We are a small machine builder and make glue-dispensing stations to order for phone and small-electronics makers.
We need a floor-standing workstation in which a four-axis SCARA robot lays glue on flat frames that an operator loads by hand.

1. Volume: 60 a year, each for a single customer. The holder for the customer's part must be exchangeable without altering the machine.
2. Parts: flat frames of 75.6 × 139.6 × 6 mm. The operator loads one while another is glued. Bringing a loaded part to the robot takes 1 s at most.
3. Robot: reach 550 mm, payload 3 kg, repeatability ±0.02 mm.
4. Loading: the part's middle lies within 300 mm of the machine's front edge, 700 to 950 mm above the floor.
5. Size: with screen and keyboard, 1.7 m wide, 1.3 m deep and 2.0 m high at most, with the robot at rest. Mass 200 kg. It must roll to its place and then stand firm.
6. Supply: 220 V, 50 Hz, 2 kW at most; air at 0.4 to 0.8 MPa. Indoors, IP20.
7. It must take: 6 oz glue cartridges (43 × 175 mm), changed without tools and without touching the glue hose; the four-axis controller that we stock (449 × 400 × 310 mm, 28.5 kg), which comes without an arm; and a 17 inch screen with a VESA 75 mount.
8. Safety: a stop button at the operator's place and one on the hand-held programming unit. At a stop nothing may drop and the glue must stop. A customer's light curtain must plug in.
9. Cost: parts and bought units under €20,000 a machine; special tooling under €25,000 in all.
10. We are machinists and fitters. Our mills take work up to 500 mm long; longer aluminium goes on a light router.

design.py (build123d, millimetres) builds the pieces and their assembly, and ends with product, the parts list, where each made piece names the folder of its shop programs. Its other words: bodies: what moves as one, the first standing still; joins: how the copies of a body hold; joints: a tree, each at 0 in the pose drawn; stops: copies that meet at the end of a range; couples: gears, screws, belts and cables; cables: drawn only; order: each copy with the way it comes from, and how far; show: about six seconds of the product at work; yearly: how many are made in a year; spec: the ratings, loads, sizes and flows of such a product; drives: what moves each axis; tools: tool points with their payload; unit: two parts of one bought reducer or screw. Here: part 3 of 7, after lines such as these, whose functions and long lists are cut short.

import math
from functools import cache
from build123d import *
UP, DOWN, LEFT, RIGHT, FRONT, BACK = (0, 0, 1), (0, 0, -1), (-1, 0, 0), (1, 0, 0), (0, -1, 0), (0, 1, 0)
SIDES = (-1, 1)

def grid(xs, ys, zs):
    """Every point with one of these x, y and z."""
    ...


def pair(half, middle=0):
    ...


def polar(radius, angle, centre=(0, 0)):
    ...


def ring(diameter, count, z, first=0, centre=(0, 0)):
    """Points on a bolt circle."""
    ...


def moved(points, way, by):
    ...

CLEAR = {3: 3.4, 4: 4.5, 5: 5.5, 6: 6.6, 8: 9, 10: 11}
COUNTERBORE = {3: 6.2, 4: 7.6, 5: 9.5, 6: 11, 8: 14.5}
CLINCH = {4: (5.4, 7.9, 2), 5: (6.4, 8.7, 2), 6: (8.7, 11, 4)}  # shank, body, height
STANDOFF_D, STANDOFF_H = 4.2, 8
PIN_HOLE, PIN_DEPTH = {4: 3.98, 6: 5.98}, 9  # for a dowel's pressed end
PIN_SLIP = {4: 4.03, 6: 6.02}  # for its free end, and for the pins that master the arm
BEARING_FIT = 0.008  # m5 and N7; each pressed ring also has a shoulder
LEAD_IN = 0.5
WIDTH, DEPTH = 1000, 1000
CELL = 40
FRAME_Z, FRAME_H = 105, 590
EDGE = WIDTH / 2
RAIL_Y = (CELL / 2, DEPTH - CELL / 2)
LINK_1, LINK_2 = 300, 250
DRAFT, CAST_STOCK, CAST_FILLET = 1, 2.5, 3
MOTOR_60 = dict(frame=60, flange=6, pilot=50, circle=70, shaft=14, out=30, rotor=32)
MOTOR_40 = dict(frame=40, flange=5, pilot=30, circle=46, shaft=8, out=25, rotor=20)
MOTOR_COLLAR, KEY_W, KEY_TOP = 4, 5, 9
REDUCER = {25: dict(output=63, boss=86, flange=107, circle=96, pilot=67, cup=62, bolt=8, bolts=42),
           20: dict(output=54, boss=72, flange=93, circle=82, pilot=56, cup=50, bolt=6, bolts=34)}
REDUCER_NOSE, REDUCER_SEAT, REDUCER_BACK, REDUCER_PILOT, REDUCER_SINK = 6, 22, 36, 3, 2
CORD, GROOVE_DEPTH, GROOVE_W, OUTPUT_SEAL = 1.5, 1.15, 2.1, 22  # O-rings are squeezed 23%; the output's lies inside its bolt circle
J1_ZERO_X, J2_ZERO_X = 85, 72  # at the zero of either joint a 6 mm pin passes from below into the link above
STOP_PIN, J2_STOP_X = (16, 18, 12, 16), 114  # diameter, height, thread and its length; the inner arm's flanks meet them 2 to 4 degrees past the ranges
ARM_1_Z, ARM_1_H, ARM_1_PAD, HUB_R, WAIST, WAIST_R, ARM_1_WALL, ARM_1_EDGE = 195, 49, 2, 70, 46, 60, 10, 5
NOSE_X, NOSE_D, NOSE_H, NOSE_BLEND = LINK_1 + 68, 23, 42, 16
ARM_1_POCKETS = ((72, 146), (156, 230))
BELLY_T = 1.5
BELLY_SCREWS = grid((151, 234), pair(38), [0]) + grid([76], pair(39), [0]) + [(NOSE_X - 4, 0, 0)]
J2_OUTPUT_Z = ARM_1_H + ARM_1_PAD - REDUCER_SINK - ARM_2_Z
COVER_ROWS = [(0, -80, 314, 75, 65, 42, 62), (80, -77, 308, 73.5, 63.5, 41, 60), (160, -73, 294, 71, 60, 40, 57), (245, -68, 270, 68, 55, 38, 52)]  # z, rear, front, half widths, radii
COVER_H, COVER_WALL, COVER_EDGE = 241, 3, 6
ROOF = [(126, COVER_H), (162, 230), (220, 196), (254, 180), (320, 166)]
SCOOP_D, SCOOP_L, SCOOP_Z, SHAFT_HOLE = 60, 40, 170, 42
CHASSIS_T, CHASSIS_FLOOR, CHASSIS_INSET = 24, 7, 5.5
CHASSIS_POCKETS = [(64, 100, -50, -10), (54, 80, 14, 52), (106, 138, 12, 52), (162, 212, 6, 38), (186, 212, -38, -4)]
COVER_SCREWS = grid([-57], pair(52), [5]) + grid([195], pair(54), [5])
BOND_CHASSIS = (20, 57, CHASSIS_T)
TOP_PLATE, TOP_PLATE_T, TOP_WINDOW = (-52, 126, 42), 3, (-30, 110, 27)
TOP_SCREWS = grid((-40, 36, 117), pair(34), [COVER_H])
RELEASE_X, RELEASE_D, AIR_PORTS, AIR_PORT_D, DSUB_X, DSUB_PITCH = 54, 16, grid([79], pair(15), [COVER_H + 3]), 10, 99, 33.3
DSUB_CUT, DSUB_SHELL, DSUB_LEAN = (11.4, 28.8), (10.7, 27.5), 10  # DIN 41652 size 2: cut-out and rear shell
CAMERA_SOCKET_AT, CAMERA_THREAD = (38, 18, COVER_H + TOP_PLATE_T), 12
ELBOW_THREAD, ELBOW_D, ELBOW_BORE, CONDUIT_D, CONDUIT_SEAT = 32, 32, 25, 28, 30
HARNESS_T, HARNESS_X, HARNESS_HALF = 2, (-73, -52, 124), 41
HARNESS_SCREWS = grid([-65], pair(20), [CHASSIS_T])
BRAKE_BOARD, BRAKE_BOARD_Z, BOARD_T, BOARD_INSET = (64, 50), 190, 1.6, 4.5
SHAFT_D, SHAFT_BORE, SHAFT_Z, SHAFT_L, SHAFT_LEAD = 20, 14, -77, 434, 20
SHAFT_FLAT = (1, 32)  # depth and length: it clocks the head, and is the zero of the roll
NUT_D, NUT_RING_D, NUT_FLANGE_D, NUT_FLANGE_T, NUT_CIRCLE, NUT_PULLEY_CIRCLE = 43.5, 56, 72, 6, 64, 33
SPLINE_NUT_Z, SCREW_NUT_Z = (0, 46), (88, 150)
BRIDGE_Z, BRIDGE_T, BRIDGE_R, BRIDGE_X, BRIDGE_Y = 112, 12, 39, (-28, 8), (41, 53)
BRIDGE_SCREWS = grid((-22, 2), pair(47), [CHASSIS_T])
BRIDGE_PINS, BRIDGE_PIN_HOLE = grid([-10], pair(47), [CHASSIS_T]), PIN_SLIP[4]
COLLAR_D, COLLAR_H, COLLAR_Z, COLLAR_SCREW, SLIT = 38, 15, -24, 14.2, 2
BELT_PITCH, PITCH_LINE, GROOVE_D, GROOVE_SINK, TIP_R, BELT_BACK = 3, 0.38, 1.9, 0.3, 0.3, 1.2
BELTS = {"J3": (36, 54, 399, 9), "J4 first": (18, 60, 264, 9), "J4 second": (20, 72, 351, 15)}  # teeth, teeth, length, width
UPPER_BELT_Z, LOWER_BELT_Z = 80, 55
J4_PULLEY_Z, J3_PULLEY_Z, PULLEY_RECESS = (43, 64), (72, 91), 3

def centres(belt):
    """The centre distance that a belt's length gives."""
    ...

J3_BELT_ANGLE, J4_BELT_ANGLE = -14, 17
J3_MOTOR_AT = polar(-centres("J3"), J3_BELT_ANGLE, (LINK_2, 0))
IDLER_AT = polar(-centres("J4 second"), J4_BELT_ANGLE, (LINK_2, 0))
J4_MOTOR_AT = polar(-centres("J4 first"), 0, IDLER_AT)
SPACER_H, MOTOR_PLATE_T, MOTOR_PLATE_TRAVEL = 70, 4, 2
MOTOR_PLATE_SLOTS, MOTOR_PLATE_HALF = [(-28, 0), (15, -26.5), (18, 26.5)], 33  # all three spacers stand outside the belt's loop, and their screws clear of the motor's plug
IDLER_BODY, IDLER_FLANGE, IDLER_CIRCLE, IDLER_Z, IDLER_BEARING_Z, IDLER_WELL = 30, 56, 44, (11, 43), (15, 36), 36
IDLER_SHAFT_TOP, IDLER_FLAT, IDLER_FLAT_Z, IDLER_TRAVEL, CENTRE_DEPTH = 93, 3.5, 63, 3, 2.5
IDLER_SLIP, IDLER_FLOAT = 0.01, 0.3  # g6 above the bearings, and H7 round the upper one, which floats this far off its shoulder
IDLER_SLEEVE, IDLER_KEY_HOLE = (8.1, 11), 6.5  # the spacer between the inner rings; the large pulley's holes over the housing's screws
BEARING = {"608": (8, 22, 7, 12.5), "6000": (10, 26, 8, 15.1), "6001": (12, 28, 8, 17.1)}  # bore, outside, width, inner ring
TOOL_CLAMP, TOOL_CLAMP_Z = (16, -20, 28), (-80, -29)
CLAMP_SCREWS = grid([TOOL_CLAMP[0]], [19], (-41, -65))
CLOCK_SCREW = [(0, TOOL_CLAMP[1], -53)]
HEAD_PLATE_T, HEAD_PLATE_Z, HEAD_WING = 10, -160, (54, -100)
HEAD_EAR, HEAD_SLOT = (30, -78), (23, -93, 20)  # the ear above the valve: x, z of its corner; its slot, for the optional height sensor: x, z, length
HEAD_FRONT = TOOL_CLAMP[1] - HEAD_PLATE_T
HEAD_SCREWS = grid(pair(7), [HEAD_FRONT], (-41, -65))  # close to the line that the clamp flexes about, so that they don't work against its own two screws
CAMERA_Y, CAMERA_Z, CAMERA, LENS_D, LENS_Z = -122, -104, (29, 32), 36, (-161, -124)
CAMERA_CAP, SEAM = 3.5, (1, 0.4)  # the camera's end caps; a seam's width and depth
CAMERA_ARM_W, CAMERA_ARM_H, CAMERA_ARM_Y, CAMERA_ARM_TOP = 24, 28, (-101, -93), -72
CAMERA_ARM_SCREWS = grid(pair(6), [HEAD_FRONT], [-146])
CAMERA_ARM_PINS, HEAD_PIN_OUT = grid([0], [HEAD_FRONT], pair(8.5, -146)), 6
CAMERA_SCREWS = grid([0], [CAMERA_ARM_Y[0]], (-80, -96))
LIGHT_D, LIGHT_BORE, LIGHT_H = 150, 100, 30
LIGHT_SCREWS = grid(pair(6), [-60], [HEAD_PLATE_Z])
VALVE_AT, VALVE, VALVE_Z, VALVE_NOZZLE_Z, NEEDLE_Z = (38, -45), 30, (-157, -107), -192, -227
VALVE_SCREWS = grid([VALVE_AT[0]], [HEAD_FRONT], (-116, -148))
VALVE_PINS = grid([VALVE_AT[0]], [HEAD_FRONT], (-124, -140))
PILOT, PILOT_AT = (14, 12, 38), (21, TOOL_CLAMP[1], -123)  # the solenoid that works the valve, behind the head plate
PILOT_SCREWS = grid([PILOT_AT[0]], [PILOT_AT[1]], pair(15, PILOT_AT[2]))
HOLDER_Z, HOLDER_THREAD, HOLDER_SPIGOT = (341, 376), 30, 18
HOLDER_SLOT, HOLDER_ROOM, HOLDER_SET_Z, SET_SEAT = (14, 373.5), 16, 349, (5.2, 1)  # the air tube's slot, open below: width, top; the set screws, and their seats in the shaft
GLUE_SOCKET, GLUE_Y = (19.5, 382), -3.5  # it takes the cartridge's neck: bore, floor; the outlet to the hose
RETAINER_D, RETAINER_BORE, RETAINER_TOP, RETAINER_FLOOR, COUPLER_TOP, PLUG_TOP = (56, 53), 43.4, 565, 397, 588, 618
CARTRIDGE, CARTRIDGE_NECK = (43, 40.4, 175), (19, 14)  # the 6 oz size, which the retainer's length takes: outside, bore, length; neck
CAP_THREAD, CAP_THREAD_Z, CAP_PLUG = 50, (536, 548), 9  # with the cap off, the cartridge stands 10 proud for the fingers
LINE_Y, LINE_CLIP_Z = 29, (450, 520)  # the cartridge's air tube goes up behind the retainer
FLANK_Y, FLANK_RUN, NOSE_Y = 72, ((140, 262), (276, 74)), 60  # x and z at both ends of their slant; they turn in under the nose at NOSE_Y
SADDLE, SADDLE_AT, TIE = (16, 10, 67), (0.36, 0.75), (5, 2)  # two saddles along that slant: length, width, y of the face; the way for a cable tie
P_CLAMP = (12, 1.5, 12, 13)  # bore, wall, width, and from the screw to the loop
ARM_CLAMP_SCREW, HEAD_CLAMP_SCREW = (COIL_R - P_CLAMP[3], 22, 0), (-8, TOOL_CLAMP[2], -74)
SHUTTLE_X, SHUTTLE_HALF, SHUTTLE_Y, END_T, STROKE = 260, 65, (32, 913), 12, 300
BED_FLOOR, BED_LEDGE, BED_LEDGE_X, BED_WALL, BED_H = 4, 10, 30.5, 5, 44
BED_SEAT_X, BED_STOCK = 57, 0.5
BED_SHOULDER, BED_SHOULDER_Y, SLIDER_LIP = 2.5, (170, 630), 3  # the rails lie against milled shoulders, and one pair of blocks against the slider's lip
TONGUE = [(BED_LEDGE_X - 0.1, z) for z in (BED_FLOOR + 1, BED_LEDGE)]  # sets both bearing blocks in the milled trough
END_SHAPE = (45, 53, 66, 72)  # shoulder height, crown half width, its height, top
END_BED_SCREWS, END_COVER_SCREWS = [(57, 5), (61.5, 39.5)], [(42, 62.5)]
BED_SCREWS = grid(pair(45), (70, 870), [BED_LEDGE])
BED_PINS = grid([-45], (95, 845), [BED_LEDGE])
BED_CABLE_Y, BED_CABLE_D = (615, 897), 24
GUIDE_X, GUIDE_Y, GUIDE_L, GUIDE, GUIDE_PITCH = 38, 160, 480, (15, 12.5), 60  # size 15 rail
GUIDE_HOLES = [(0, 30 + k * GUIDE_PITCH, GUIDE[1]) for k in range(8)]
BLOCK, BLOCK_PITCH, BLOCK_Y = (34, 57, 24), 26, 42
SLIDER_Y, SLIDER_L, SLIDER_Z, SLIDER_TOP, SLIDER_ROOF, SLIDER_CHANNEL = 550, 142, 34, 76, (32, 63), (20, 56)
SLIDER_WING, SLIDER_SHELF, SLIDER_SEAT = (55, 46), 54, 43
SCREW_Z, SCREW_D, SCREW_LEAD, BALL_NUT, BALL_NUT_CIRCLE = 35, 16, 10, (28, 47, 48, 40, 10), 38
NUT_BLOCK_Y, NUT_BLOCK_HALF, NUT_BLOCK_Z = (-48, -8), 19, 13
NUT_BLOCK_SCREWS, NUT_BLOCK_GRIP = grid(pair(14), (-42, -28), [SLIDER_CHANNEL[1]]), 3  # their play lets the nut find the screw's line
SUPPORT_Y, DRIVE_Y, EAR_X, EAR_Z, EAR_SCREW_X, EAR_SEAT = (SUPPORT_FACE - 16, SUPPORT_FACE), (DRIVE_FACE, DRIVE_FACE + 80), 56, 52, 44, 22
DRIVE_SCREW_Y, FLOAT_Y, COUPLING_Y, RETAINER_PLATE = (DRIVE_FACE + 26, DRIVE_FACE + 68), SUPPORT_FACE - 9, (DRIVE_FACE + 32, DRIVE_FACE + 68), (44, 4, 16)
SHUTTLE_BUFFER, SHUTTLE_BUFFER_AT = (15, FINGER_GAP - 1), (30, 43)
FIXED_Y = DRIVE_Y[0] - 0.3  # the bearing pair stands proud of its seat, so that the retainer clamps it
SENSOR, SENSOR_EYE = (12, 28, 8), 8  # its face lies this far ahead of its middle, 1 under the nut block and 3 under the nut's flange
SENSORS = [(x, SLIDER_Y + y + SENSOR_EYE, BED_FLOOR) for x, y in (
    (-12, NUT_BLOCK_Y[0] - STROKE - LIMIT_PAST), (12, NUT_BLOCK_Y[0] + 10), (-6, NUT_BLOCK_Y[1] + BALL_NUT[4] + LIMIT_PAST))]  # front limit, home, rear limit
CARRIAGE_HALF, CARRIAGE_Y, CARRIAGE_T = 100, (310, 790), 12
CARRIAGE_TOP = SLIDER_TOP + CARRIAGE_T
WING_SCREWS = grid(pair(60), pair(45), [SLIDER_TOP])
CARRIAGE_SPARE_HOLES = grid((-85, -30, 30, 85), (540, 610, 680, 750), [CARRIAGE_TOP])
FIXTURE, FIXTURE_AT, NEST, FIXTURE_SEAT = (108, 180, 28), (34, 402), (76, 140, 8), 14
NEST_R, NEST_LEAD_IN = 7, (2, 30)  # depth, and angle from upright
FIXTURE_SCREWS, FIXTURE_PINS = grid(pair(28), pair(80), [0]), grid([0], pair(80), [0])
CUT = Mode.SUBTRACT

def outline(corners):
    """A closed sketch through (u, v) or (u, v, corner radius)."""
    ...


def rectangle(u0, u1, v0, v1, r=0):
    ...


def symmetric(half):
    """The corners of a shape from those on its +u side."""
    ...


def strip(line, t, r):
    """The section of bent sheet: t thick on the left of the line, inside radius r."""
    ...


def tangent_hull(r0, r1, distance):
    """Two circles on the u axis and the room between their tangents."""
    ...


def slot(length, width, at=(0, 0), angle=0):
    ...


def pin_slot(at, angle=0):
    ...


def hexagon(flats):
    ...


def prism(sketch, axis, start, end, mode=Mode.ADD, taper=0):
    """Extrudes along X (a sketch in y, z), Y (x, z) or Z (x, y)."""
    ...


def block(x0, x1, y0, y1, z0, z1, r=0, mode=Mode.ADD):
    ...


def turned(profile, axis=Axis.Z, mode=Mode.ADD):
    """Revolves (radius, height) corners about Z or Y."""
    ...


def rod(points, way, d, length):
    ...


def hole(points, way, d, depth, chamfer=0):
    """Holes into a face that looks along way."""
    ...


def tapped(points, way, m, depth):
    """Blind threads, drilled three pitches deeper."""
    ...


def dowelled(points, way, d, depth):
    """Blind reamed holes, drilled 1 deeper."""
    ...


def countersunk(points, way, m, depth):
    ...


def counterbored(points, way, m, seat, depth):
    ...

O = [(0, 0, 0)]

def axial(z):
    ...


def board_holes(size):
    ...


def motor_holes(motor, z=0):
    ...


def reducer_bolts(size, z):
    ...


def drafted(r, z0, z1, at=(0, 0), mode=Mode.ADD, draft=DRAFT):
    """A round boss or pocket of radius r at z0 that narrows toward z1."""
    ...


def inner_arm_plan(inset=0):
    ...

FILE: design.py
@cache
def make_belly_plate():
    with BuildPart() as p:
        prism(inner_arm_plan(2), "Z", -BELLY_T, 0)
        block(-HUB_R, ARM_1_POCKETS[0][0] - 3, *pair(HUB_R), -BELLY_T, 0, mode=CUT)
        block(LINK_1, NOSE_X + 0.5, -7, 7, -BELLY_T, 0, 3)
        hole([(J1_ZERO_X, 0, 0)], UP, 8, BELLY_T)
        hole(BELLY_SCREWS, UP, CLEAR[3], BELLY_T)
    return p.part


# ======== Outer arm

def cover_plan(row, inset=0):
    _, rear, front, wide, narrow, rear_r, front_r = row
    return outline([(rear + inset, inset - wide, rear_r - inset), (front - inset, inset - narrow, front_r - inset),
                    (front - inset, narrow - inset, front_r - inset), (rear + inset, wide - inset, rear_r - inset)])


def roof(drop):
    """All that lies above the cover's roof line."""
    line = [(x - drop / 3, z - drop) for x, z in ROOF]
    with BuildSketch() as s:
        with BuildLine():
            Spline(*line, tangents=[(1, 0), (1, -0.15)])
            Polyline(line[-1], (line[-1][0], 300), (-100, 300), (-100, line[0][1]), line[0])
        make_face()
    return s.sketch


def scoop(wall):
    """The trough in the roof into which the cartridge holder sinks."""
    return slot(SCOOP_D + SCOOP_L + 2 * wall, SCOOP_D + 2 * wall, (LINK_2 - SCOOP_L / 2, 0))


@cache
def cover_body(inset):
    with BuildPart() as p:
        loft([Plane.XY.offset(row[0] - bool(inset)) * cover_plan(row, inset) for row in COVER_ROWS])
        prism(roof(inset), "Y", -100, 100, CUT)
        fillet([e for e in p.edges() if e.bounding_box().min.Z > 150 and e.bounding_box().size.X + e.bounding_box().size.Z > 0.01], COVER_EDGE - inset)
    return p.part


@cache
def make_arm_cover():
    x0, x1, half = TOP_WINDOW
    bosses = [(x, y, CHASSIS_T) for x, y, _ in COVER_SCREWS]
    with BuildPart() as room:
        add(cover_body(COVER_WALL))
        prism(scoop(COVER_WALL), "Z", SCOOP_Z - COVER_WALL, COVER_H, CUT)
        for x, y, z in bosses:
            block(x - 6, x + 6, *sorted((y - math.copysign(6, y), 2 * y)), z, z + 14, 5, CUT)
    start, end = (Vector(corner) for corner in FLANK_RUN)
    slant, (long, wide, face) = math.degrees(math.atan2(end.Y - start.Y, end.X - start.X)), SADDLE
    with BuildPart() as p:
        add(cover_body(0))
        for at in (start + (end - start) * share for share in SADDLE_AT):
            prism(slot(long, wide, at, slant), "Y", face - wide, face)
            prism(slot(2 * wide, TIE[0], at, slant + 90), "Y", face - 1.5 - TIE[1], face - 1.5, CUT)
        add(room.part, mode=CUT)
        prism(scoop(0), "Z", SCOOP_Z, COVER_H, CUT)
        hole([(LINK_2, 0, SCOOP_Z)], UP, SHAFT_HOLE, 2 * COVER_WALL)
        block(x0, x1, -half, half, COVER_H - 10, COVER_H, 6, CUT)
        hole(TOP_SCREWS, UP, CLEAR[4], 2 * COVER_WALL)
        hole(bosses, DOWN, 5, 10)
    return p.part


MOTOR_PLATES = {"J3": (J3_MOTOR_AT, J3_BELT_ANGLE), "J4": (J4_MOTOR_AT, 0)}
SPACERS = [(*polar(v, angle + 90, polar(u, angle, at)), CHASSIS_T) for at, angle in MOTOR_PLATES.values() for u, v in MOTOR_PLATE_SLOTS]
IDLER_SCREWS = ring(IDLER_CIRCLE, 3, CHASSIS_T, J4_BELT_ANGLE, IDLER_AT)
J2_SEAT_Z = J2_OUTPUT_Z + REDUCER_SEAT


def nut_screws(z, centre=(0, 0)):
    return ring(NUT_CIRCLE, 6, z, 0, centre)


def at_shaft(points):
    return moved(points, RIGHT, LINK_2)


@cache
def chassis_casting():
    """Parted at its underside."""
    z0, z1 = -CAST_STOCK, CHASSIS_T + CAST_STOCK
    with BuildPart() as p:
        prism(cover_plan(COVER_ROWS[0], CHASSIS_INSET), "Z", z0, z1, taper=DRAFT)
        for pocket in CHASSIS_POCKETS:
            prism(rectangle(*pocket, 7), "Z", z1, CHASSIS_FLOOR, CUT, 2)
        drafted(IDLER_WELL / 2, z1, CHASSIS_FLOOR, IDLER_AT, CUT, 2)
        fillet(p.edges().filter_by_position(Axis.Z, CHASSIS_FLOOR - 0.1, CHASSIS_FLOOR + 0.1), CAST_FILLET)
        drafted(REDUCER[20]["boss"] / 2 - CAST_STOCK, z1, z0, mode=CUT, draft=2)
        drafted(NUT_RING_D / 2 - CAST_STOCK, z1, z0, (LINK_2, 0), CUT, 2)
    return p.part


@cache
def make_chassis():
    u = REDUCER[20]
    with BuildPart() as p:
        add(chassis_casting())
        block(-100, LINK_2 + 100, -100, 100, 0, CHASSIS_T, mode=Mode.INTERSECT)
        hole(axial(CHASSIS_T), UP, u["flange"] + 2, CHASSIS_T - J2_SEAT_Z)
        hole(axial(J2_SEAT_Z), UP, u["boss"], J2_SEAT_Z, LEAD_IN)
        hole(reducer_bolts(20, J2_SEAT_Z), UP, 5, J2_SEAT_Z)
        hole(at_shaft(axial(CHASSIS_T)), UP, NUT_RING_D, CHASSIS_T, LEAD_IN)
        tapped(nut_screws(CHASSIS_T, (LINK_2, 0)) + IDLER_SCREWS, UP, 4, 11)
        tapped(SPACERS + HARNESS_SCREWS, UP, 5, 12)
        dowelled(at_shaft(BRIDGE_PINS), UP, PIN_HOLE[4], PIN_DEPTH)
        counterbored(moved(at_shaft(BRIDGE_SCREWS), DOWN, CHASSIS_T), DOWN, 5, 6, CHASSIS_T)
        counterbored([(x, y, 0) for x, y, _ in COVER_SCREWS], DOWN, 4, COVER_SCREWS[0][2], CHASSIS_T)
        hole([(J2_STOP_X, 0, 0)], DOWN, STOP_PIN[2], CHASSIS_T)
        dowelled([(J2_ZERO_X, 0, 0)], DOWN, PIN_SLIP[6], PIN_DEPTH)
        tapped([BOND_CHASSIS], UP, 6, 13)
        tapped(at_shaft([ARM_CLAMP_SCREW]), DOWN, 4, 9)
    return p.part


BRAKE_STANDOFFS = [(HARNESS_X[1], u, BRAKE_BOARD_Z + v) for u, v, _ in board_holes(BRAKE_BOARD)]
HARNESS_TOP = COVER_H - COVER_WALL


@cache
def make_harness_bracket():
    (rear, web, front), t = HARNESS_X, HARNESS_T
    x0, x1, half = TOP_WINDOW
    with BuildPart() as p:
        prism(strip([(rear, CHASSIS_T), (web + t, CHASSIS_T), (web + t, HARNESS_TOP - t), (front, HARNESS_TOP - t)], t, t), "Y", *pair(HARNESS_HALF))
        block(x0, x1, -half, half, HARNESS_TOP - t, HARNESS_TOP, 6, CUT)
        hole(HARNESS_SCREWS, DOWN, CLEAR[5], t)
        hole(moved(TOP_SCREWS, DOWN, COVER_WALL), UP, CLINCH[4][0], t)
        hole(BRAKE_STANDOFFS, LEFT, STANDOFF_D, t)
    return p.part


TOP_Z = COVER_H + TOP_PLATE_T
DSUB_SCREWS = grid([DSUB_X], pair(DSUB_PITCH / 2), [TOP_Z])


def d_shape(wide, long, r, x=0):
    short = long - 2 * wide * math.tan(math.radians(DSUB_LEAN))
    return outline([(x - wide / 2, -long / 2, r), (x + wide / 2, -short / 2, r), (x + wide / 2, short / 2, r), (x - wide / 2, long / 2, r)])


@cache
def make_top_plate():
    x0, x1, half = TOP_PLATE
    with BuildPart() as p:
        block(x0, x1, -half, half, COVER_H, TOP_Z, 8)
        hole(TOP_SCREWS, DOWN, CLEAR[4], TOP_PLATE_T)
        hole(axial(TOP_Z), UP, ELBOW_THREAD + 0.4, TOP_PLATE_T)
        hole([(RELEASE_X, 0, TOP_Z)], UP, RELEASE_D + 0.3, TOP_PLATE_T)
        hole(AIR_PORTS, UP, AIR_PORT_D + 0.3, TOP_PLATE_T)
        hole([CAMERA_SOCKET_AT], UP, CAMERA_THREAD + 0.3, TOP_PLATE_T)
        prism(d_shape(*DSUB_CUT, 2, DSUB_X), "Z", COVER_H, TOP_Z, CUT)
        hole(DSUB_SCREWS, UP, 3, TOP_PLATE_T)
    return p.part


@cache
def make_user_connector():
    """15-pin D-sub, DIN 41652."""
    with BuildPart() as p:
        block(-6.2, 6.2, -19.6, 19.6, 0, 1, 1)
        prism(d_shape(*DSUB_SHELL, 2), "Z", -8, 0)
        prism(d_shape(8, 24.6, 2), "Z", 1, 7)
        hole(grid([0], pair(DSUB_PITCH / 2), [1]), UP, 3.2, 1)
    return p.part


@cache
def make_screw_lock():
    """It holds the D-sub, and takes one of its plug's screws."""
    with BuildPart() as p:
        prism(hexagon(4.8), "Z", 0, 5)
        rod(O, DOWN, 3, 6)
        hole(axial(5), UP, 3, 4)
    return p.part


# ======== Lift and roll

SPLINE_TRACKS, TRACK_D = (90, 210, 330), 3.2


def holder_set_screws(r):
    """The place at this radius, and the direction, of each set screw of the cartridge holder."""
    return [(moved(axial(HOLDER_SET_Z), way, r), way) for way in (RIGHT, FRONT)]


def tracks(z):
    return [(*polar(SHAFT_D / 2 + 0.4, a), z) for a in SPLINE_TRACKS]


@cache
def make_spline_shaft():
    """Ordered with a flat and two seats for set screws; its helical track is left out"""
    with BuildPart() as p:
        turned([(SHAFT_BORE / 2, 0), (SHAFT_D / 2 - LEAD_IN, 0), (SHAFT_D / 2, LEAD_IN), (SHAFT_D / 2, SHAFT_L - LEAD_IN), (SHAFT_D / 2 - LEAD_IN, SHAFT_L), (SHAFT_BORE / 2, SHAFT_L)])
        hole(tracks(0), DOWN, TRACK_D, SHAFT_L - 30)
        block(*pair(SHAFT_D / 2), -SHAFT_D, SHAFT_FLAT[0] - SHAFT_D / 2, 0, SHAFT_FLAT[1], mode=CUT)
        for at, way in holder_set_screws(SHAFT_D / 2):
            hole(moved(at, DOWN, SHAFT_Z), way, *SET_SEAT)
    return p.part


def nut_body(z0, z1, race):
    r = NUT_D / 2 - 0.01
    turned([(SHAFT_D / 2 + 0.03, z0), (r, z0), (r, race - 8), (r + 2, race - 8), (r + 2, race + 4), (r, race + 4), (r, z1), (SHAFT_D / 2 + 0.03, z1)])


def pulley_screws(z):
    return ring(NUT_PULLEY_CIRCLE, 6, z)


@cache
def make_spline_nut():
    z0, z1 = SPLINE_NUT_Z
    with BuildPart() as p:
        nut_body(z0, z1, CHASSIS_T)
        rod(tracks(z0), UP, TRACK_D - 0.06, z1 - z0)
        hole(pulley_screws(z1), UP, 4, 10)
    return p.part


@cache
def make_screw_nut():
    z0, z1 = SCREW_NUT_Z
    with BuildPart() as p:
        nut_body(z0, z1, BRIDGE_Z)
        hole(pulley_screws(z0), DOWN, 4, 10)
    return p.part


@cache
def make_nut_ring():
    """The flanged outer ring of either nut; its seat is z = 0."""
    r, ring_r = NUT_D / 2 + 0.04, NUT_RING_D / 2 - 0.01
    with BuildPart() as p:
        turned([(r, -12), (ring_r, -12), (ring_r, 0), (NUT_FLANGE_D / 2, 0), (NUT_FLANGE_D / 2, NUT_FLANGE_T), (ring_r, NUT_FLANGE_T), (ring_r, 10), (r, 10),
                (r, 4.05), (r + 2, 4.05), (r + 2, -8.05), (r, -8.05)])
        hole(nut_screws(0), DOWN, CLEAR[4], NUT_FLANGE_T)
    return p.part


@cache
def make_nut_bridge():
    (x0, x1), (inner, outer), under = BRIDGE_X, BRIDGE_Y, BRIDGE_Z - BRIDGE_T
    with BuildPart() as p:
        with BuildSketch(Plane.XY.offset(under)) as s:
            Circle(BRIDGE_R)
            add(rectangle(x0, x1, -outer, outer, 3))
            fillet([v for v in s.vertices() if abs(math.hypot(v.X, v.Y) - BRIDGE_R) < 0.01 and abs(v.Y) > 1], 9.5)
        extrude(amount=BRIDGE_T)
        for side in SIDES:
            block(x0, x1, *sorted((side * inner, side * outer)), CHASSIS_T, under, 3)
        hole(axial(BRIDGE_Z), UP, NUT_RING_D, BRIDGE_T, LEAD_IN)
        hole(nut_screws(BRIDGE_Z), UP, 4, BRIDGE_T)
        tapped(BRIDGE_SCREWS, DOWN, 5, 14)
        dowelled(BRIDGE_PINS, DOWN, BRIDGE_PIN_HOLE, PIN_DEPTH)
    return p.part


def pulley_radius(teeth):
    return teeth * BELT_PITCH / math.pi / 2 - PITCH_LINE


def grooves(teeth, z=0):
    return ring(2 * (pulley_radius(teeth) - GROOVE_SINK), teeth, z)


def tooth_form(teeth):
    """HTD 3M: round grooves that flare to rounded tips."""
    with BuildSketch() as s:
        Circle(pulley_radius(teeth))
        with Locations(*grooves(teeth)):
            Circle(GROOVE_D / 2, mode=CUT)
        fillet([v for v in s.vertices() if abs(math.hypot(v.X, v.Y) - pulley_radius(teeth)) < 0.001], TIP_R)
    return s.sketch


def toothed(teeth, z0, z1):
    prism(tooth_form(teeth), "Z", z0, z1)

NUT_PULLEYS = {"J3": (BELTS["J3"][1], J3_PULLEY_Z[1] - J3_PULLEY_Z[0], 14), "J4": (BELTS["J4 second"][1], J4_PULLEY_Z[1] - J4_PULLEY_Z[0], 17)}  # teeth, height, face
PULLEY_HUB_D, PULLEY_SEAT = 48, 12


@cache
def make_nut_pulley(axis):
    """The nut's end enters it at z = 0."""
    teeth, high, face = NUT_PULLEYS[axis]
    with BuildPart() as p:
        toothed(teeth, high - face, high)
        rod(O, UP, PULLEY_HUB_D - (axis == "J3"), high - face)
        hole(O, DOWN, NUT_D, PULLEY_RECESS, 0.3)
        hole(O, DOWN, SHAFT_D + 2, high)
        counterbored(pulley_screws(high), UP, 4, high - PULLEY_SEAT, high)
    return p.part


SMALL_PULLEYS = {"J3 motor pulley": (36, 11, 18, True), "J4 motor pulley": (18, 11, 18, True), "Idler large pulley": (60, 11, 18, False), "Idler small pulley": (20, 17, 20, True)}  # teeth, face, hub, flanges
SET_ABOVE = 4.5


@cache
def make_small_pulley(name):
    """Bore 8; the middle of its belt is z = 0, and its hub is on top."""
    teeth, face, hub, flanged = SMALL_PULLEYS[name]
    with BuildPart() as p:
        toothed(teeth, *pair(face / 2))
        if flanged:
            rod([(0, 0, face / 2), (0, 0, -face / 2 - 1)], UP, 2 * pulley_radius(teeth) + 4, 1)
        rod(axial(face / 2), UP, hub, 8)
        if name == "Idler small pulley":
            rod(axial(-face / 2), DOWN, 11, LOWER_BELT_Z - face / 2 - IDLER_Z[1])
        if name == "Idler large pulley":
            hole(ring(IDLER_CIRCLE, 3, face / 2), UP, IDLER_KEY_HOLE, face)
        hole(axial(20), UP, MOTOR_40["shaft"] + 0.02, 40)
        hole([(hub / 2, 0, face / 2 + SET_ABOVE)], RIGHT, 4, hub / 2)
    return p.part


@cache
def make_belt(name):
    """From its small pulley along +x; the teeth are left out"""
    small, large, _, wide = BELTS[name]
    with BuildPart() as p:
        prism(tangent_hull(pulley_radius(small) + BELT_BACK, pulley_radius(large) + BELT_BACK, centres(name)), "Z", *pair(wide / 2))
        prism(tangent_hull(pulley_radius(small), pulley_radius(large), centres(name)), "Z", *pair(wide / 2), CUT)
    return p.part


@cache
def make_motor_plate():
    half = MOTOR_PLATE_HALF
    with BuildPart() as p:
        prism(outline([(-37, -8, 5), (-19, -22, 4), (8, -half, 6), (25, -half, 6), (27, half, 6), (11, half, 6), (-21, 22, 4), (-37, 8, 5)]), "Z", 0, MOTOR_PLATE_T)
        hole(O, DOWN, MOTOR_40["pilot"] + 0.2, MOTOR_PLATE_T)
        hole([(x, -y, z) for x, y, z in motor_holes(MOTOR_40)], DOWN, 4, MOTOR_PLATE_T)
        for at in MOTOR_PLATE_SLOTS:
            prism(slot(CLEAR[5] + 2 * MOTOR_PLATE_TRAVEL, CLEAR[5], at), "Z", 0, MOTOR_PLATE_T, CUT)
    return p.part


@cache
def make_idler_housing():
    (z0, z1), (low, high), (_, outside, wide, _) = IDLER_Z, IDLER_BEARING_Z, BEARING["608"]
    r, seat, slip, shoulder, c = IDLER_BODY / 2, (outside - BEARING_FIT) / 2, (outside + IDLER_SLIP) / 2, high - IDLER_FLOAT, LEAD_IN
    with BuildPart() as p:
        turned([(seat + c, z0), (r - c, z0), (r, z0 + c), (r, CHASSIS_T), (IDLER_FLANGE / 2, CHASSIS_T), (IDLER_FLANGE / 2, CHASSIS_T + 6), (r, CHASSIS_T + 6), (r, z1 - c), (r - c, z1),
                (slip + c, z1), (slip, z1 - c), (slip, shoulder), (seat - 1.5, shoulder), (seat - 1.5, low + wide), (seat, low + wide), (seat, z0 + c)])
        for x, y, _ in ring(IDLER_CIRCLE, 3, 0):
            prism(slot(CLEAR[4] + IDLER_TRAVEL, CLEAR[4], (x, y)), "Z", CHASSIS_T, CHASSIS_T + 6, CUT)
    return p.part


@cache
def make_idler_shaft(grinding_stock=0):
    r, slip, z0, top = (BEARING["608"][0] + BEARING_FIT) / 2, (BEARING["608"][0] - IDLER_SLIP) / 2, IDLER_BEARING_Z[0], IDLER_SHAFT_TOP
    ground = [(r, z0), (r, IDLER_Z[1]), (slip, IDLER_Z[1]), (slip, top - LEAD_IN)]
    unground = [(r + grinding_stock, z0), (r + grinding_stock, top - LEAD_IN - grinding_stock)]
    with BuildPart() as p:
        turned([(0, z0 - 3), (5.5, z0 - 3), (5.5, z0), *(unground if grinding_stock else ground), (r - LEAD_IN, top),
                (CENTRE_DEPTH * math.tan(math.radians(30)), top), (0, top - CENTRE_DEPTH)])
        block(IDLER_FLAT, 2 * r, -r, r, IDLER_FLAT_Z, top, mode=CUT)
    return p.part


COLLAR_SCREW_AT = (COLLAR_SCREW, -6, COLLAR_H / 2)


@cache
def make_stop_collar():
    r, bore = COLLAR_D / 2, SHAFT_D / 2 + 0.01
    with BuildPart() as p:
        turned([(bore + LEAD_IN, 0), (r - 1, 0), (r, 1), (r, COLLAR_H - 1), (r - 1, COLLAR_H), (bore + LEAD_IN, COLLAR_H), (bore, COLLAR_H - LEAD_IN), (bore, LEAD_IN)])
        hole([COLLAR_SCREW_AT], FRONT, 4, r + 6)
        hole([COLLAR_SCREW_AT], FRONT, CLEAR[4], 6)
        hole(moved([COLLAR_SCREW_AT], BACK, 16), FRONT, CLEAR[4], r)
        hole([COLLAR_SCREW_AT], BACK, COUNTERBORE[4], r)
        block(0, r, *pair(SLIT / 2), 0, COLLAR_H, mode=CUT)
    return p.part


# ======== Head and cartridge

@cache
def make_tool_clamp():
    (half, front, back), (z0, z1) = TOOL_CLAMP, TOOL_CLAMP_Z
    with BuildPart() as p:
        block(-half, half, front, back, z0, z1, 2)
        hole(axial(z1), UP, SHAFT_D + 0.02, z1 - SHAFT_Z, LEAD_IN)
        hole(axial(z0), DOWN, SHAFT_BORE + 1, z1 - z0)
        hole(CLAMP_SCREWS, RIGHT, 5, 2 * half)
        counterbored(CLAMP_SCREWS, RIGHT, 5, 6, half)
        tapped(moved(HEAD_SCREWS, BACK, HEAD_PLATE_T), FRONT, 4, 7.5)
        hole(CLOCK_SCREW, FRONT, 5, -front)
        tapped([HEAD_CLAMP_SCREW], BACK, 4, 9)
        block(*pair(SLIT / 2), 0, back, z0, z1, mode=CUT)
    return p.part


@cache
def make_head_plate():
    half, top, (wing, step) = TOOL_CLAMP[0], TOOL_CLAMP_Z[1], HEAD_WING
    with BuildPart() as p:
        prism(outline([(-half, top, 2), (-half, HEAD_PLATE_Z + 1, 2), (wing, HEAD_PLATE_Z + 1, 2), (wing, step, 4), (HEAD_EAR[0], step, 7), (*HEAD_EAR, 2), (half, HEAD_EAR[1], 7), (half, top, 2)]),
              "Y", HEAD_FRONT, TOOL_CLAMP[1])
        prism(slot(HEAD_SLOT[2], CLEAR[5], HEAD_SLOT[:2], 90), "Y", HEAD_FRONT, TOOL_CLAMP[1], CUT)
        countersunk(HEAD_SCREWS, FRONT, 4, HEAD_PLATE_T)
        hole(CAMERA_ARM_SCREWS + VALVE_SCREWS, FRONT, CLEAR[4], HEAD_PLATE_T)
        hole(CAMERA_ARM_PINS + VALVE_PINS, FRONT, PIN_HOLE[4], HEAD_PLATE_T)
        hole(PILOT_SCREWS, BACK, 3, HEAD_PLATE_T)
    return p.part


@cache
def make_camera_arm():
    (front, back), z0 = CAMERA_ARM_Y, HEAD_PLATE_Z
    with BuildPart() as p:
        prism(outline([(HEAD_FRONT, z0), (HEAD_FRONT, z0 + CAMERA_ARM_H), (back, z0 + CAMERA_ARM_H, 7), (back, CAMERA_ARM_TOP, 2), (front, CAMERA_ARM_TOP), (front, z0)]), "X", *pair(CAMERA_ARM_W / 2))
        tapped(CAMERA_ARM_SCREWS, BACK, 4, 11)
        dowelled(CAMERA_ARM_PINS, BACK, PIN_SLIP[4], HEAD_PIN_OUT + 1)
        hole(CAMERA_SCREWS, FRONT, CLEAR[3], back - front)
        hole(LIGHT_SCREWS, DOWN, CLEAR[4], CAMERA_ARM_H)
    return p.part


@cache
def make_camera():
    side, high = CAMERA
    with BuildPart() as p:
        block(*pair(side / 2), *pair(side / 2, CAMERA_Y), CAMERA_Z, CAMERA_Z + high, 2)
        for z in (CAMERA_Z + CAMERA_CAP, CAMERA_Z + high - CAMERA_CAP):
            prism(rectangle(*pair(side), *pair(side, CAMERA_Y)) - rectangle(*pair(side / 2 - SEAM[1]), *pair(side / 2 - SEAM[1], CAMERA_Y), 2), "Z", *pair(SEAM[0] / 2, z), CUT)
        hole([(0, CAMERA_Y - side / 2, CAMERA_Z + high / 2)], FRONT, 3, 3)
        block(-10, 10, CAMERA_Y, CAMERA_ARM_Y[0], CAMERA_Z + 2, CAMERA_Z + high - 2)
        rod([(0, CAMERA_Y, CAMERA_Z)], DOWN, 28, CAMERA_Z - LENS_Z[1])
        rod([(0, CAMERA_Y, CAMERA_Z + high)], UP, 12, 6)
        hole([(0, CAMERA_Y, LENS_Z[1])], DOWN, 25.4, 6)  # C-mount
        hole(CAMERA_SCREWS, BACK, 3, 8)
    return p.part


@cache
def make_lens():
    z0, z1 = LENS_Z
    with BuildPart() as p:
        turned([(0, z0 + 3), (14, z0 + 3), (15, z0), (LENS_D / 2, z0), (LENS_D / 2, z1), (12.7, z1), (12.7, z1 + 4), (0, z1 + 4)])
    return p.part


@cache
def make_ring_light():
    with BuildPart() as p:
        turned([(LIGHT_BORE / 2, 0), (LIGHT_D / 2, 0, 1), (LIGHT_D / 2, -LIGHT_H, 1), (LIGHT_D / 2 - 5, -LIGHT_H), (LIGHT_BORE / 2, -14)])
        hole([(x, y - CAMERA_Y, 0) for x, y, _ in LIGHT_SCREWS], UP, 4, 10)
    return p.part


@cache
def make_valve_cylinder():
    z0, z1 = VALVE_Z
    with BuildPart() as p:
        block(*pair(VALVE / 2), *pair(VALVE / 2), z0, z1, 4)
        prism(rectangle(*pair(5), z0 + 12, z0 + 32, 2), "Y", -VALVE, 1.5 - VALVE / 2, CUT)
        rod(axial(z1), UP, 12, 8)
        rod([(0, 0, z1 - 14)], RIGHT, 9, VALVE / 2 + 5)
        hole(axial(z0), DOWN, 12, 8)
        hole([(0, VALVE / 2, z) for _, _, z in VALVE_SCREWS], BACK, 4, 8)
        hole([(0, VALVE / 2, z) for _, _, z in VALVE_PINS], BACK, PIN_SLIP[4], HEAD_PIN_OUT + 1)
    return p.part


VALVE_INLET_Z = -176


@cache
def make_valve_chamber():
    top = VALVE_Z[0]
    with BuildPart() as p:
        turned([(0, top + 8), (6, top + 8), (6, top), (9, top), (9, VALVE_NOZZLE_Z + 6), (4, VALVE_NOZZLE_Z), (2, VALVE_NOZZLE_Z), (2, VALVE_NOZZLE_Z - 7), (0, VALVE_NOZZLE_Z - 7)])
        rod(axial(VALVE_INLET_Z), BACK, 9, 18)
        hole([(0, 18, VALVE_INLET_Z)], BACK, 4, 19)
        hole(axial(VALVE_NOZZLE_Z - 7), DOWN, 2, VALVE_INLET_Z - VALVE_NOZZLE_Z + 8)
    return p.part


@cache
def make_needle():
    top = VALVE_NOZZLE_Z
    with BuildPart() as p:
        turned([(2, top), (3.6, top), (3, top - 16), (0.8, top - 18), (0.8, NEEDLE_Z), (0.6, NEEDLE_Z), (0.6, top - 14), (2, top - 10)])  # Luer cone
    return p.part


@cache
def make_pilot_solenoid():
    (wide, deep, high), (x, y, z) = PILOT, PILOT_AT
    with BuildPart() as p:
        prism(rectangle(*pair(wide / 2, x), *pair(high / 2, z), 1), "Y", y, y + deep)
        hole(PILOT_SCREWS, FRONT, CLEAR[3], deep)
    return p.part


HOLDER_TOP, CARTRIDGE_Z = HOLDER_Z[1] + HOLDER_SPIGOT, RETAINER_FLOOR - CARTRIDGE_NECK[1]
CARTRIDGE_TOP, GLUE_OUT = CARTRIDGE_Z + CARTRIDGE[2], [(0, GLUE_Y, HOLDER_SLOT[1])]
CAP_SEAL, CAP_SEAL_Z = 38, CARTRIDGE_TOP - CAP_PLUG / 2


@cache
def make_cartridge_holder():
    """The cartridge's neck plugs into its O-ring. It is the upper stop collar too, and lifts off the air tube by its open slot."""
    (z0, z1), r, thread, c, top = HOLDER_Z, COLLAR_D / 2, HOLDER_THREAD / 2, LEAD_IN, HOLDER_TOP
    seat, bore, room, (wide, roof_z) = SHAFT_Z + SHAFT_L, SHAFT_D / 2 + 0.015, HOLDER_ROOM / 2, HOLDER_SLOT
    socket, floor, gland = GLUE_SOCKET[0] / 2, GLUE_SOCKET[1], CARTRIDGE_NECK[0] / 2 + GROOVE_DEPTH
    with BuildPart() as p:
        turned([(bore + c, z0), (r - 1, z0), (r, z0 + 1), (r, z1), (thread - 1.2, z1), (thread - 1.2, z1 + 3), (thread, z1 + 3), (thread, top - 1), (thread - 1, top),
                (gland, top), (gland, top - GROOVE_W), (socket, top - GROOVE_W), (socket, floor), (0, floor), (0, roof_z), (room, roof_z), (room, seat), (bore, seat), (bore, z0 + c)])
        for at, way in holder_set_screws(r):
            hole(at, way, 5, r)
        hole(GLUE_OUT, DOWN, 5, floor - roof_z)
        prism(rectangle(*pair(wide / 2), z0 - wide, roof_z - c, 4), "Y", 0, r, CUT)
    return p.part


@cache
def make_glue_fitting():
    """Driven by a key through its bore; its seat is z = 0."""
    with BuildPart() as p:
        turned([(1.5, -4), (2.5, -4), (2.5, 0), (4, 0), (4, 12, 0.5), (2.5, 12), (2.5, 2), (1.5, 2)])
    return p.part


@cache
def make_retainer():
    (cup, tube), z0, bore, (t0, t1), neck = RETAINER_D, HOLDER_Z[1], RETAINER_BORE / 2, CAP_THREAD_Z, GLUE_SOCKET[0] / 2
    with BuildPart() as p:
        turned([(HOLDER_THREAD / 2, z0), (cup / 2, z0, 2), (cup / 2, z0 + 30), (tube / 2, z0 + 50), (tube / 2, t0 - 0.5), (CAP_THREAD / 2, t0 - 0.5), (CAP_THREAD / 2, t1), (bore, t1),
                (bore, RETAINER_FLOOR), (neck, RETAINER_FLOOR), (neck, HOLDER_TOP + 0.1), (HOLDER_THREAD / 2, HOLDER_TOP + 0.1)])
    return p.part


@cache
def make_line_clip():
    r = RETAINER_D[1] / 2
    with BuildPart() as p:
        block(-6, 6, r - 4, LINE_Y + 4, -6, 6, 2)
        hole(axial(6), UP, 2 * r, 12)
        hole([(0, LINE_Y, 6)], UP, 4.2, 12)
    return p.part


@cache
def make_p_clamp():
    """Its tab lies on z = 0, round the screw; the lines run along x."""
    bore, wall, wide, reach = P_CLAMP
    loop = [(wide / 2, reach, bore / 2 + wall)]
    with BuildPart() as p:
        block(*pair(wide / 2), -wide / 2, reach, 0, 2 * wall)
        rod(loop, LEFT, bore + 2 * wall, wide)
        hole(loop, RIGHT, bore, wide)
        hole(O, DOWN, CLEAR[4], 2 * wall)
    return p.part


@cache
def make_cartridge():
    """Its glue and piston are drawn as one, and the thread in its neck is left out"""
    r, bore, neck, z0, top = CARTRIDGE[0] / 2, CARTRIDGE[1] / 2, CARTRIDGE_NECK[0] / 2, CARTRIDGE_Z, CARTRIDGE_TOP
    with BuildPart() as p:
        turned([(6, z0), (neck - 1, z0), (neck, z0 + 1.5), (neck, RETAINER_FLOOR), (r, RETAINER_FLOOR), (r, top - 2), (r + 2, top - 2), (r + 2, top), (bore, top), (bore, top - 20), (0, top - 20),
                (0, RETAINER_FLOOR + 5), (6, RETAINER_FLOOR + 5)])
    return p.part


@cache
def make_retainer_cap():
    """It holds the cartridge down by its rim, and seals in its mouth."""
    r, thread, plug, z1, rim, (g0, g1) = RETAINER_D[1] / 2, CAP_THREAD / 2, CARTRIDGE[1] / 2 - 0.1, RETAINER_TOP, CARTRIDGE_TOP, pair(GROOVE_W / 2, CAP_SEAL_Z)
    with BuildPart() as p:
        turned([(5, rim - CAP_PLUG), (plug - 1, rim - CAP_PLUG), (plug, rim - CAP_PLUG + 1.5), (plug, g0), (CAP_SEAL / 2, g0), (CAP_SEAL / 2, g1), (plug, g1), (plug, rim),
                (thread, rim), (thread, CAP_THREAD_Z[0]), (r, CAP_THREAD_Z[0]), (r, z1, 1.5), (5, z1)])
    return p.part


@cache
def make_air_coupler():
    z0 = RETAINER_TOP
    with BuildPart() as p:
        turned([(2, z0 - 8), (5, z0 - 8), (5, z0), (10, z0), (10, COUPLER_TOP, 2), (4, COUPLER_TOP), (4, COUPLER_TOP - 12), (2, COUPLER_TOP - 12)])
    return p.part


@cache
def make_air_plug():
    z0 = COUPLER_TOP
    with BuildPart() as p:
        turned([(2, z0 - 12), (3.97, z0 - 12), (3.97, z0), (7, z0), (7, z0 + 14), (4.5, z0 + 18), (4, PLUG_TOP), (2, PLUG_TOP)])
    return p.part


# ======== Shuttles

def bed_section(stock=0):
    """stock: what the profile brings on the rail seats and in the trough before they are milled."""
    out, inner, seat = SHUTTLE_HALF, SHUTTLE_HALF - BED_WALL, BED_LEDGE + stock
    shoulder, top = GUIDE_X + GUIDE[0] / 2 - stock, BED_LEDGE + BED_SHOULDER
    step = [(inner, top), (shoulder, top), (shoulder, seat)]
    flutes = [c for z in (16, 28) for c in ((out, z), (out - 1.5, z), (out - 1.5, z + 3), (out, z + 3))]
    return symmetric([(out, 0), *flutes, (out, BED_H), (inner - 2, BED_H), (inner - 2, 35), (inner, 35), *step, (BED_LEDGE_X - stock, seat), (BED_LEDGE_X - stock, BED_FLOOR)])


def both_sides(spots, y):
    return [(s * x, y, z) for x, z in spots for s in SIDES]


GUIDE_SCREWS = [(x, GUIDE_Y + y, BED_LEDGE) for x in pair(GUIDE_X) for _, y, _ in GUIDE_HOLES]
SUPPORT_SCREWS = grid(pair(EAR_SCREW_X), [sum(SUPPORT_Y) / 2], [EAR_SEAT])
DRIVE_SCREWS = grid(pair(EAR_SCREW_X), DRIVE_SCREW_Y, [EAR_SEAT])
SENSOR_SCREWS = moved(SENSORS, BACK, SENSOR_EYE)


@cache
def make_shuttle_bed():
    with BuildPart() as p:
        prism(outline(bed_section()), "Y", *SHUTTLE_Y)
        for y0, y1 in ((-DEPTH, BED_SHOULDER_Y[0]), (BED_SHOULDER_Y[1], DEPTH)):
            block(*pair(BED_SEAT_X), y0, y1, BED_LEDGE, BED_LEDGE + BED_SHOULDER, 7, CUT)
        hole(BED_PINS[:1], UP, PIN_SLIP[6], BED_LEDGE)
        prism(pin_slot(BED_PINS[1], 90), "Z", 0, BED_LEDGE, CUT)
        hole(BED_SCREWS, UP, CLEAR[6], BED_LEDGE)
        hole(GUIDE_SCREWS, UP, 4, BED_LEDGE)
        hole(moved(SUPPORT_SCREWS + DRIVE_SCREWS, DOWN, EAR_SEAT - BED_LEDGE), UP, 5, BED_LEDGE)
        hole(SENSOR_SCREWS, UP, 3, BED_FLOOR)
        hole(grid([0], BED_CABLE_Y, [BED_FLOOR]), UP, BED_CABLE_D, BED_FLOOR)
        for y, way in zip(SHUTTLE_Y, (FRONT, BACK)):
            tapped(both_sides(END_BED_SCREWS, y), way, 3, 9)
    return p.part


COVER_SECTION = symmetric([(0, 70.5), (25, 70), (45, 67.5), (54, 61.5), (53, 59.8), (48, 63), (46, 62), (46, 59), (38, 59), (38, 64), (36, 66.6), (25, 68)])


@cache
def make_shuttle_cover():
    with BuildPart() as p:
        prism(outline(COVER_SECTION), "Y", *SHUTTLE_Y)
        for y, way in zip(SHUTTLE_Y, (FRONT, BACK)):
            tapped(both_sides(END_COVER_SCREWS, y), way, 3, 9)
    return p.part


@cache
def make_end_plate():
    """Its inner face is y = 0."""
    shoulder, crown, eave, top = END_SHAPE
    with BuildPart() as p:
        prism(outline(symmetric([(SHUTTLE_HALF + 1, 0), (SHUTTLE_HALF + 1, shoulder, 10), (crown, eave + 1, 14), (0, top + 1, 200)])), "Y", -END_T, 0)
        counterbored(both_sides(END_BED_SCREWS + END_COVER_SCREWS, -END_T), FRONT, 3, 3.5, END_T)
    return p.part


def guide_section(play=0):
    half, high = GUIDE[0] / 2 + play, GUIDE[1] + play
    return outline(symmetric([(half, 0), (half, 5), (half - 1.5, 6.5), (half - 1.5, 8), (half, 9.5), (half, high)]))


@cache
def make_guide_rail():
    with BuildPart() as p:
        prism(guide_section(), "Y", 0, GUIDE_L)
        counterbored(GUIDE_HOLES, UP, 4, 5.3, GUIDE[1])
    return p.part


BLOCK_HOLES = grid(pair(BLOCK_PITCH / 2), pair(BLOCK_PITCH / 2), [BLOCK[2]])
BLOCKS = grid(pair(GUIDE_X), pair(BLOCK_Y), [BED_LEDGE])
BLOCK_SCREWS = [(x + u, y + v, SLIDER_SEAT) for x, y, _ in BLOCKS for u, v, _ in BLOCK_HOLES]


@cache
def make_guide_block():
    w, length, h = BLOCK
    with BuildPart() as p:
        block(*pair(w / 2), *pair(length / 2 - 9), 4.5, h)
        block(*pair(w / 2 - 0.5), *pair(length / 2), 4.5, h - 1)
        prism(guide_section(0.06), "Y", *pair(length / 2), CUT)
        hole(BLOCK_HOLES, UP, 4, 7)
    return p.part


@cache
def make_slider():
    (channel, ceiling), (roof_x, roof_z), (wing, under) = SLIDER_CHANNEL, SLIDER_ROOF, SLIDER_WING
    half = [(channel, ceiling), (channel, SLIDER_Z), (wing + 2, SLIDER_Z), (wing + 2, under), (SHUTTLE_HALF, under), (SHUTTLE_HALF, SLIDER_TOP), (wing, SLIDER_TOP),
            (wing, SLIDER_SHELF), (roof_x, SLIDER_SHELF), (roof_x, roof_z)]
    with BuildPart() as p:
        prism(outline(symmetric(half)), "Y", *pair(SLIDER_L / 2))
        block(GUIDE_X + BLOCK[0] / 2, wing + 2, *pair(SLIDER_L / 2), SLIDER_Z - SLIDER_LIP, SLIDER_Z)
        block(-26, 26, -16, 16, SLIDER_Z, ceiling, 6.5, CUT)
        hole(BLOCK_SCREWS, UP, CLEAR[4], SLIDER_SEAT - SLIDER_Z)
        hole(BLOCK_SCREWS, DOWN, COUNTERBORE[4], roof_z - SLIDER_SEAT)
        counterbored(moved(NUT_BLOCK_SCREWS, UP, roof_z - ceiling), UP, 4, roof_z - ceiling - NUT_BLOCK_GRIP, roof_z - ceiling)
        tapped(WING_SCREWS, UP, 5, 11)
    return p.part


def round_screw(diameter, y):
    """Four points at 45 degrees round the ball screw's axis."""
    return [(u, y, SCREW_Z + v) for u, v, _ in ring(diameter, 4, 0, 45)]


RETAINER_CIRCLE = 2 * math.sqrt(2) * RETAINER_PLATE[2]


@cache
def make_nut_block():
    y0, y1 = NUT_BLOCK_Y
    with BuildPart() as p:
        prism(rectangle(*pair(NUT_BLOCK_HALF), NUT_BLOCK_Z, SLIDER_CHANNEL[1], 1), "Y", y0, y1)
        hole([(0, y1, SCREW_Z)], BACK, BALL_NUT[0], y1 - y0, LEAD_IN)
        tapped(round_screw(BALL_NUT_CIRCLE, y1), BACK, 5, 11.5)
        tapped(NUT_BLOCK_SCREWS, UP, 4, 8.5)
    return p.part


@cache
def make_ball_nut():
    """SFU1610; its flange seats on y = 0."""
    d, length, flange, flats, t = BALL_NUT
    with BuildPart() as p:
        turned([(SCREW_D / 2 + 0.03, -length), (d / 2 - 0.01, -length), (d / 2 - 0.01, 0), (flange / 2, 0), (flange / 2, t), (SCREW_D / 2 + 0.03, t)], Axis.Y)
        block(*pair(flange), *pair(length), *pair(flats / 2), mode=Mode.INTERSECT)
        hole(moved(round_screw(BALL_NUT_CIRCLE, t), DOWN, SCREW_Z), BACK, CLEAR[5], t)
    return p.part


FLOAT_SHOULDER, LOCK_Y = FLOAT_Y + BEARING["6000"][2], FIXED_Y + 2 * BEARING["6001"][2]
COUPLING_WINDOW, WINDOW_R = (-14, 14, LOCK_Y + 6, DRIVE_Y[1] - 8), 6.5


@cache
def make_ball_screw():
    """With machined ends; its track is left out"""
    r, journal, end = SCREW_D / 2, (BEARING["6000"][0] + BEARING_FIT) / 2, DRIVE_Y[1] - MOTOR_60["out"] - 2
    with BuildPart() as p:
        turned([(0, FLOAT_Y - 2), (journal, FLOAT_Y - 2), (journal, FLOAT_SHOULDER), (7, FLOAT_SHOULDER), (r, FLOAT_SHOULDER + 1), (r, FIXED_Y), (6, FIXED_Y), (6, LOCK_Y + 14), (5, LOCK_Y + 14), (5, end), (0, end)], Axis.Y)
    return p.part


@cache
def make_bearing_nut():
    with BuildPart() as p:
        rod(O, UP, 16, 5)
        prism(hexagon(19), "Z", 5, 13)
        hole(O, DOWN, 12, 13)
    return p.part


@cache
def make_coupling():
    y0, y1 = COUPLING_Y
    middle = DRIVE_Y[1] - MOTOR_60["out"] - 1
    with BuildPart() as p:
        turned([(5, y0), (15, y0), (15, y0 + 12), (13, y0 + 12), (13, y1 - 12), (15, y1 - 12), (15, y1), (7.01, y1), (7.01, middle), (5, middle)], Axis.Y)
        block(0, KEY_TOP + 0.3, middle, y1, *pair(KEY_W / 2 + 0.01), mode=CUT)
    return p.part


@cache
def make_support_block():
    y0, y1 = SUPPORT_Y
    with BuildPart() as p:
        prism(outline(symmetric([*TONGUE, (EAR_X, BED_LEDGE), (EAR_X, EAR_Z)])), "Y", y0, y1)
        hole([(0, y1, SCREW_Z)], BACK, BEARING["6000"][1], 12, LEAD_IN)
        hole([(0, y1, SCREW_Z)], BACK, 21, y1 - y0)
        counterbored(moved(SUPPORT_SCREWS, UP, EAR_Z - EAR_SEAT), UP, 5, EAR_Z - EAR_SEAT, EAR_Z)
        tapped(both_sides([SHUTTLE_BUFFER_AT], y1), BACK, 4, 9)
    return p.part


@cache
def make_drive_block():
    (y0, y1), half = DRIVE_Y, MOTOR_60["frame"] / 2
    with BuildPart() as p:
        prism(outline(symmetric([*TONGUE, (EAR_X, BED_LEDGE), (EAR_X, EAR_Z), (half, EAR_Z), (half, SCREW_Z + half)])), "Y", y0, y1)
        hole([(0, y0, SCREW_Z)], FRONT, BEARING["6001"][1], LOCK_Y - y0, LEAD_IN)
        hole([(0, y0, SCREW_Z)], FRONT, 24, y1 - y0)
        hole([(0, y1, SCREW_Z)], BACK, MOTOR_60["pilot"], 4, LEAD_IN)
        hole([(0, y1, SCREW_Z)], BACK, 38, y1 - LOCK_Y - 4)
        block(*COUPLING_WINDOW, SCREW_Z, SCREW_Z + half, WINDOW_R, CUT)
        tapped(round_screw(MOTOR_60["circle"], y1), BACK, 4, 9)
        tapped(round_screw(RETAINER_CIRCLE, y0) + both_sides([SHUTTLE_BUFFER_AT], y0), FRONT, 4, 9)
        counterbored(moved(DRIVE_SCREWS, UP, EAR_Z - EAR_SEAT), UP, 5, EAR_Z - EAR_SEAT, EAR_Z)
    return p.part


@cache
def make_bearing_retainer():
    side, t, _ = RETAINER_PLATE
    with BuildPart() as p:
        prism(rectangle(*pair(side / 2), *pair(side / 2, SCREW_Z), 4), "Y", -t, 0)
        hole([(0, 0, SCREW_Z)], BACK, 24, t)
        hole(round_screw(RETAINER_CIRCLE, 0), BACK, CLEAR[4], t)
    return p.part


@cache
def make_sensor():
    w, length, h = SENSOR
    with BuildPart() as p:
        block(*pair(w / 2), *pair(length / 2), 0, h, 1)
        counterbored([(0, SENSOR_EYE, h)], UP, 3, 3.5, h)
    return p.part


def on_carriage(points, side):
    return [(side * FIXTURE_AT[0] + x, FIXTURE_AT[1] + y, CARRIAGE_TOP) for x, y, _ in points]


CARRIAGE_SCREWS = [(x, SLIDER_Y + y, CARRIAGE_TOP) for x, y, _ in WING_SCREWS]


@cache
def make_carriage_plate():
    with BuildPart() as p:
        block(*pair(CARRIAGE_HALF), *CARRIAGE_Y, SLIDER_TOP, CARRIAGE_TOP, 2)
        countersunk(CARRIAGE_SCREWS, UP, 5, CARRIAGE_T)
        hole(CARRIAGE_SPARE_HOLES, UP, 5, CARRIAGE_T)
        for side in SIDES:
            hole(on_carriage(FIXTURE_SCREWS, side), UP, 4, CARRIAGE_T)
            hole(on_carriage(FIXTURE_PINS, side), UP, PIN_HOLE[6], CARRIAGE_T)
    return p.part


NEST_FLARE = NEST_LEAD_IN[0] * math.tan(math.radians(NEST_LEAD_IN[1]))


@cache
def make_fixture():
    (w, d, h), (nw, nd, deep) = FIXTURE, NEST
    with BuildPart() as p:
        block(*pair(w / 2), *pair(d / 2), 0, h, 2)
        block(*pair(nw / 2), *pair(nd / 2), h - deep, h, NEST_R, CUT)
        chamfer(p.faces().sort_by(Axis.Z)[-1].inner_wires()[0].edges(), NEST_FLARE, NEST_LEAD_IN[0], reference=p.faces().sort_by(Axis.Z)[-1])
        block(-w, w, -15, 15, h - deep, h, mode=CUT)
        counterbored(moved(FIXTURE_SCREWS, UP, h), UP, 4, h - FIXTURE_SEAT, h)
        hole(FIXTURE_PINS, DOWN, 6.1, h)
    return p.part


@cache
def make_workpiece():
    with BuildPart() as p:
        block(*pair(NEST[0] / 2 - 0.2), *pair(NEST[1] / 2 - 0.2), 0, NEST[2] - 2, 8)
    return p.part


# ======== Where each copy stands, and the body that it moves with

PIECES, AT, BODY, SCREW_LENGTH, JOINS = {}, {}, {}, {}, []


def enter(name, places, body, **facts):
    """body: one name, or several that share the copies evenly."""
    bodies = [body] if isinstance(body, str) else body
    PIECES[name], AT[name] = facts, list(places)
    BODY.update({f"{name}-{k + 1}": bodies[k * len(bodies) // len(AT[name])] for k in range(len(AT[name]))})


def made(name, material, finish, places, body="frame", **facts):
    enter(name, places, body, folder=name.lower().replace(" ", "_"), material=material, finish=finish, **facts)


def bought(name, what, places, body="frame", finish=None, grams=None, **facts):
    enter(name, places, body, bought=what, **{k: v for k, v in dict(finish=finish, grams=grams).items() if v}, **facts)


def screws(name, what, places, body="frame", finish=None, **facts):
    bought(name, what, places, body, finish, **facts)
    SCREW_LENGTH[name] = float(what.rpartition("x")[2])


def copies(name, part=0, of=1):
    """The names of a piece's copies, or of one of several equal shares."""
    each = len(AT[name]) // of
    return [f"{name}-{k + 1}" for k in range(part * each, (part + 1) * each)]


def join(first, second, how):
    """Joins the copies of two pieces, shared evenly."""
    a, b = copies(first), copies(second)
    count = max(len(a), len(b))
    JOINS.extend([a[k * len(a) // count], b[k * len(b) // count], how] for k in range(count))


def spot(frame, point=(0, 0, 0)):
    return [round(c, 3) for c in (frame * Pos(*point)).position]


def heading(frame, way=UP):
    return [round(c, 5) for c in (frame * Pos(*way)).position - frame.position]


def facing(origin, x, z):
    return Plane(origin, x_dir=x, z_dir=z).location


def each(frames, places):
    return [f * p for f in frames for p in places]


def spots(points):
    return [Pos(*p) for p in points]


HERE, OVER = [Location()], Rot(180, 0, 0)
ALU, PROFILE, CAST, SHEET, STEEL, GALVANISED = "aluminium 6061-T6", "aluminium 6063-T6", "aluminium A356", "steel DC01", "mild steel S235", "galvanised steel DX51D"
SILVER, WHITE, LIGHT, GREY, BLUE = "#d6d7da anodised aluminium", "#f3f3f1 paint", "#dddde0 paint", "#c4c4c6 paint", "#1f6fe0 paint"
BLACK, DARK, ZINC = "#1d1d1f plastic", "#3a3a3c plastic", "zinc steel"

# ---- Frame
made("Post", PROFILE, SILVER, spots(grid(pair(EDGE - CELL), RAIL_Y, [FRAME_Z])))
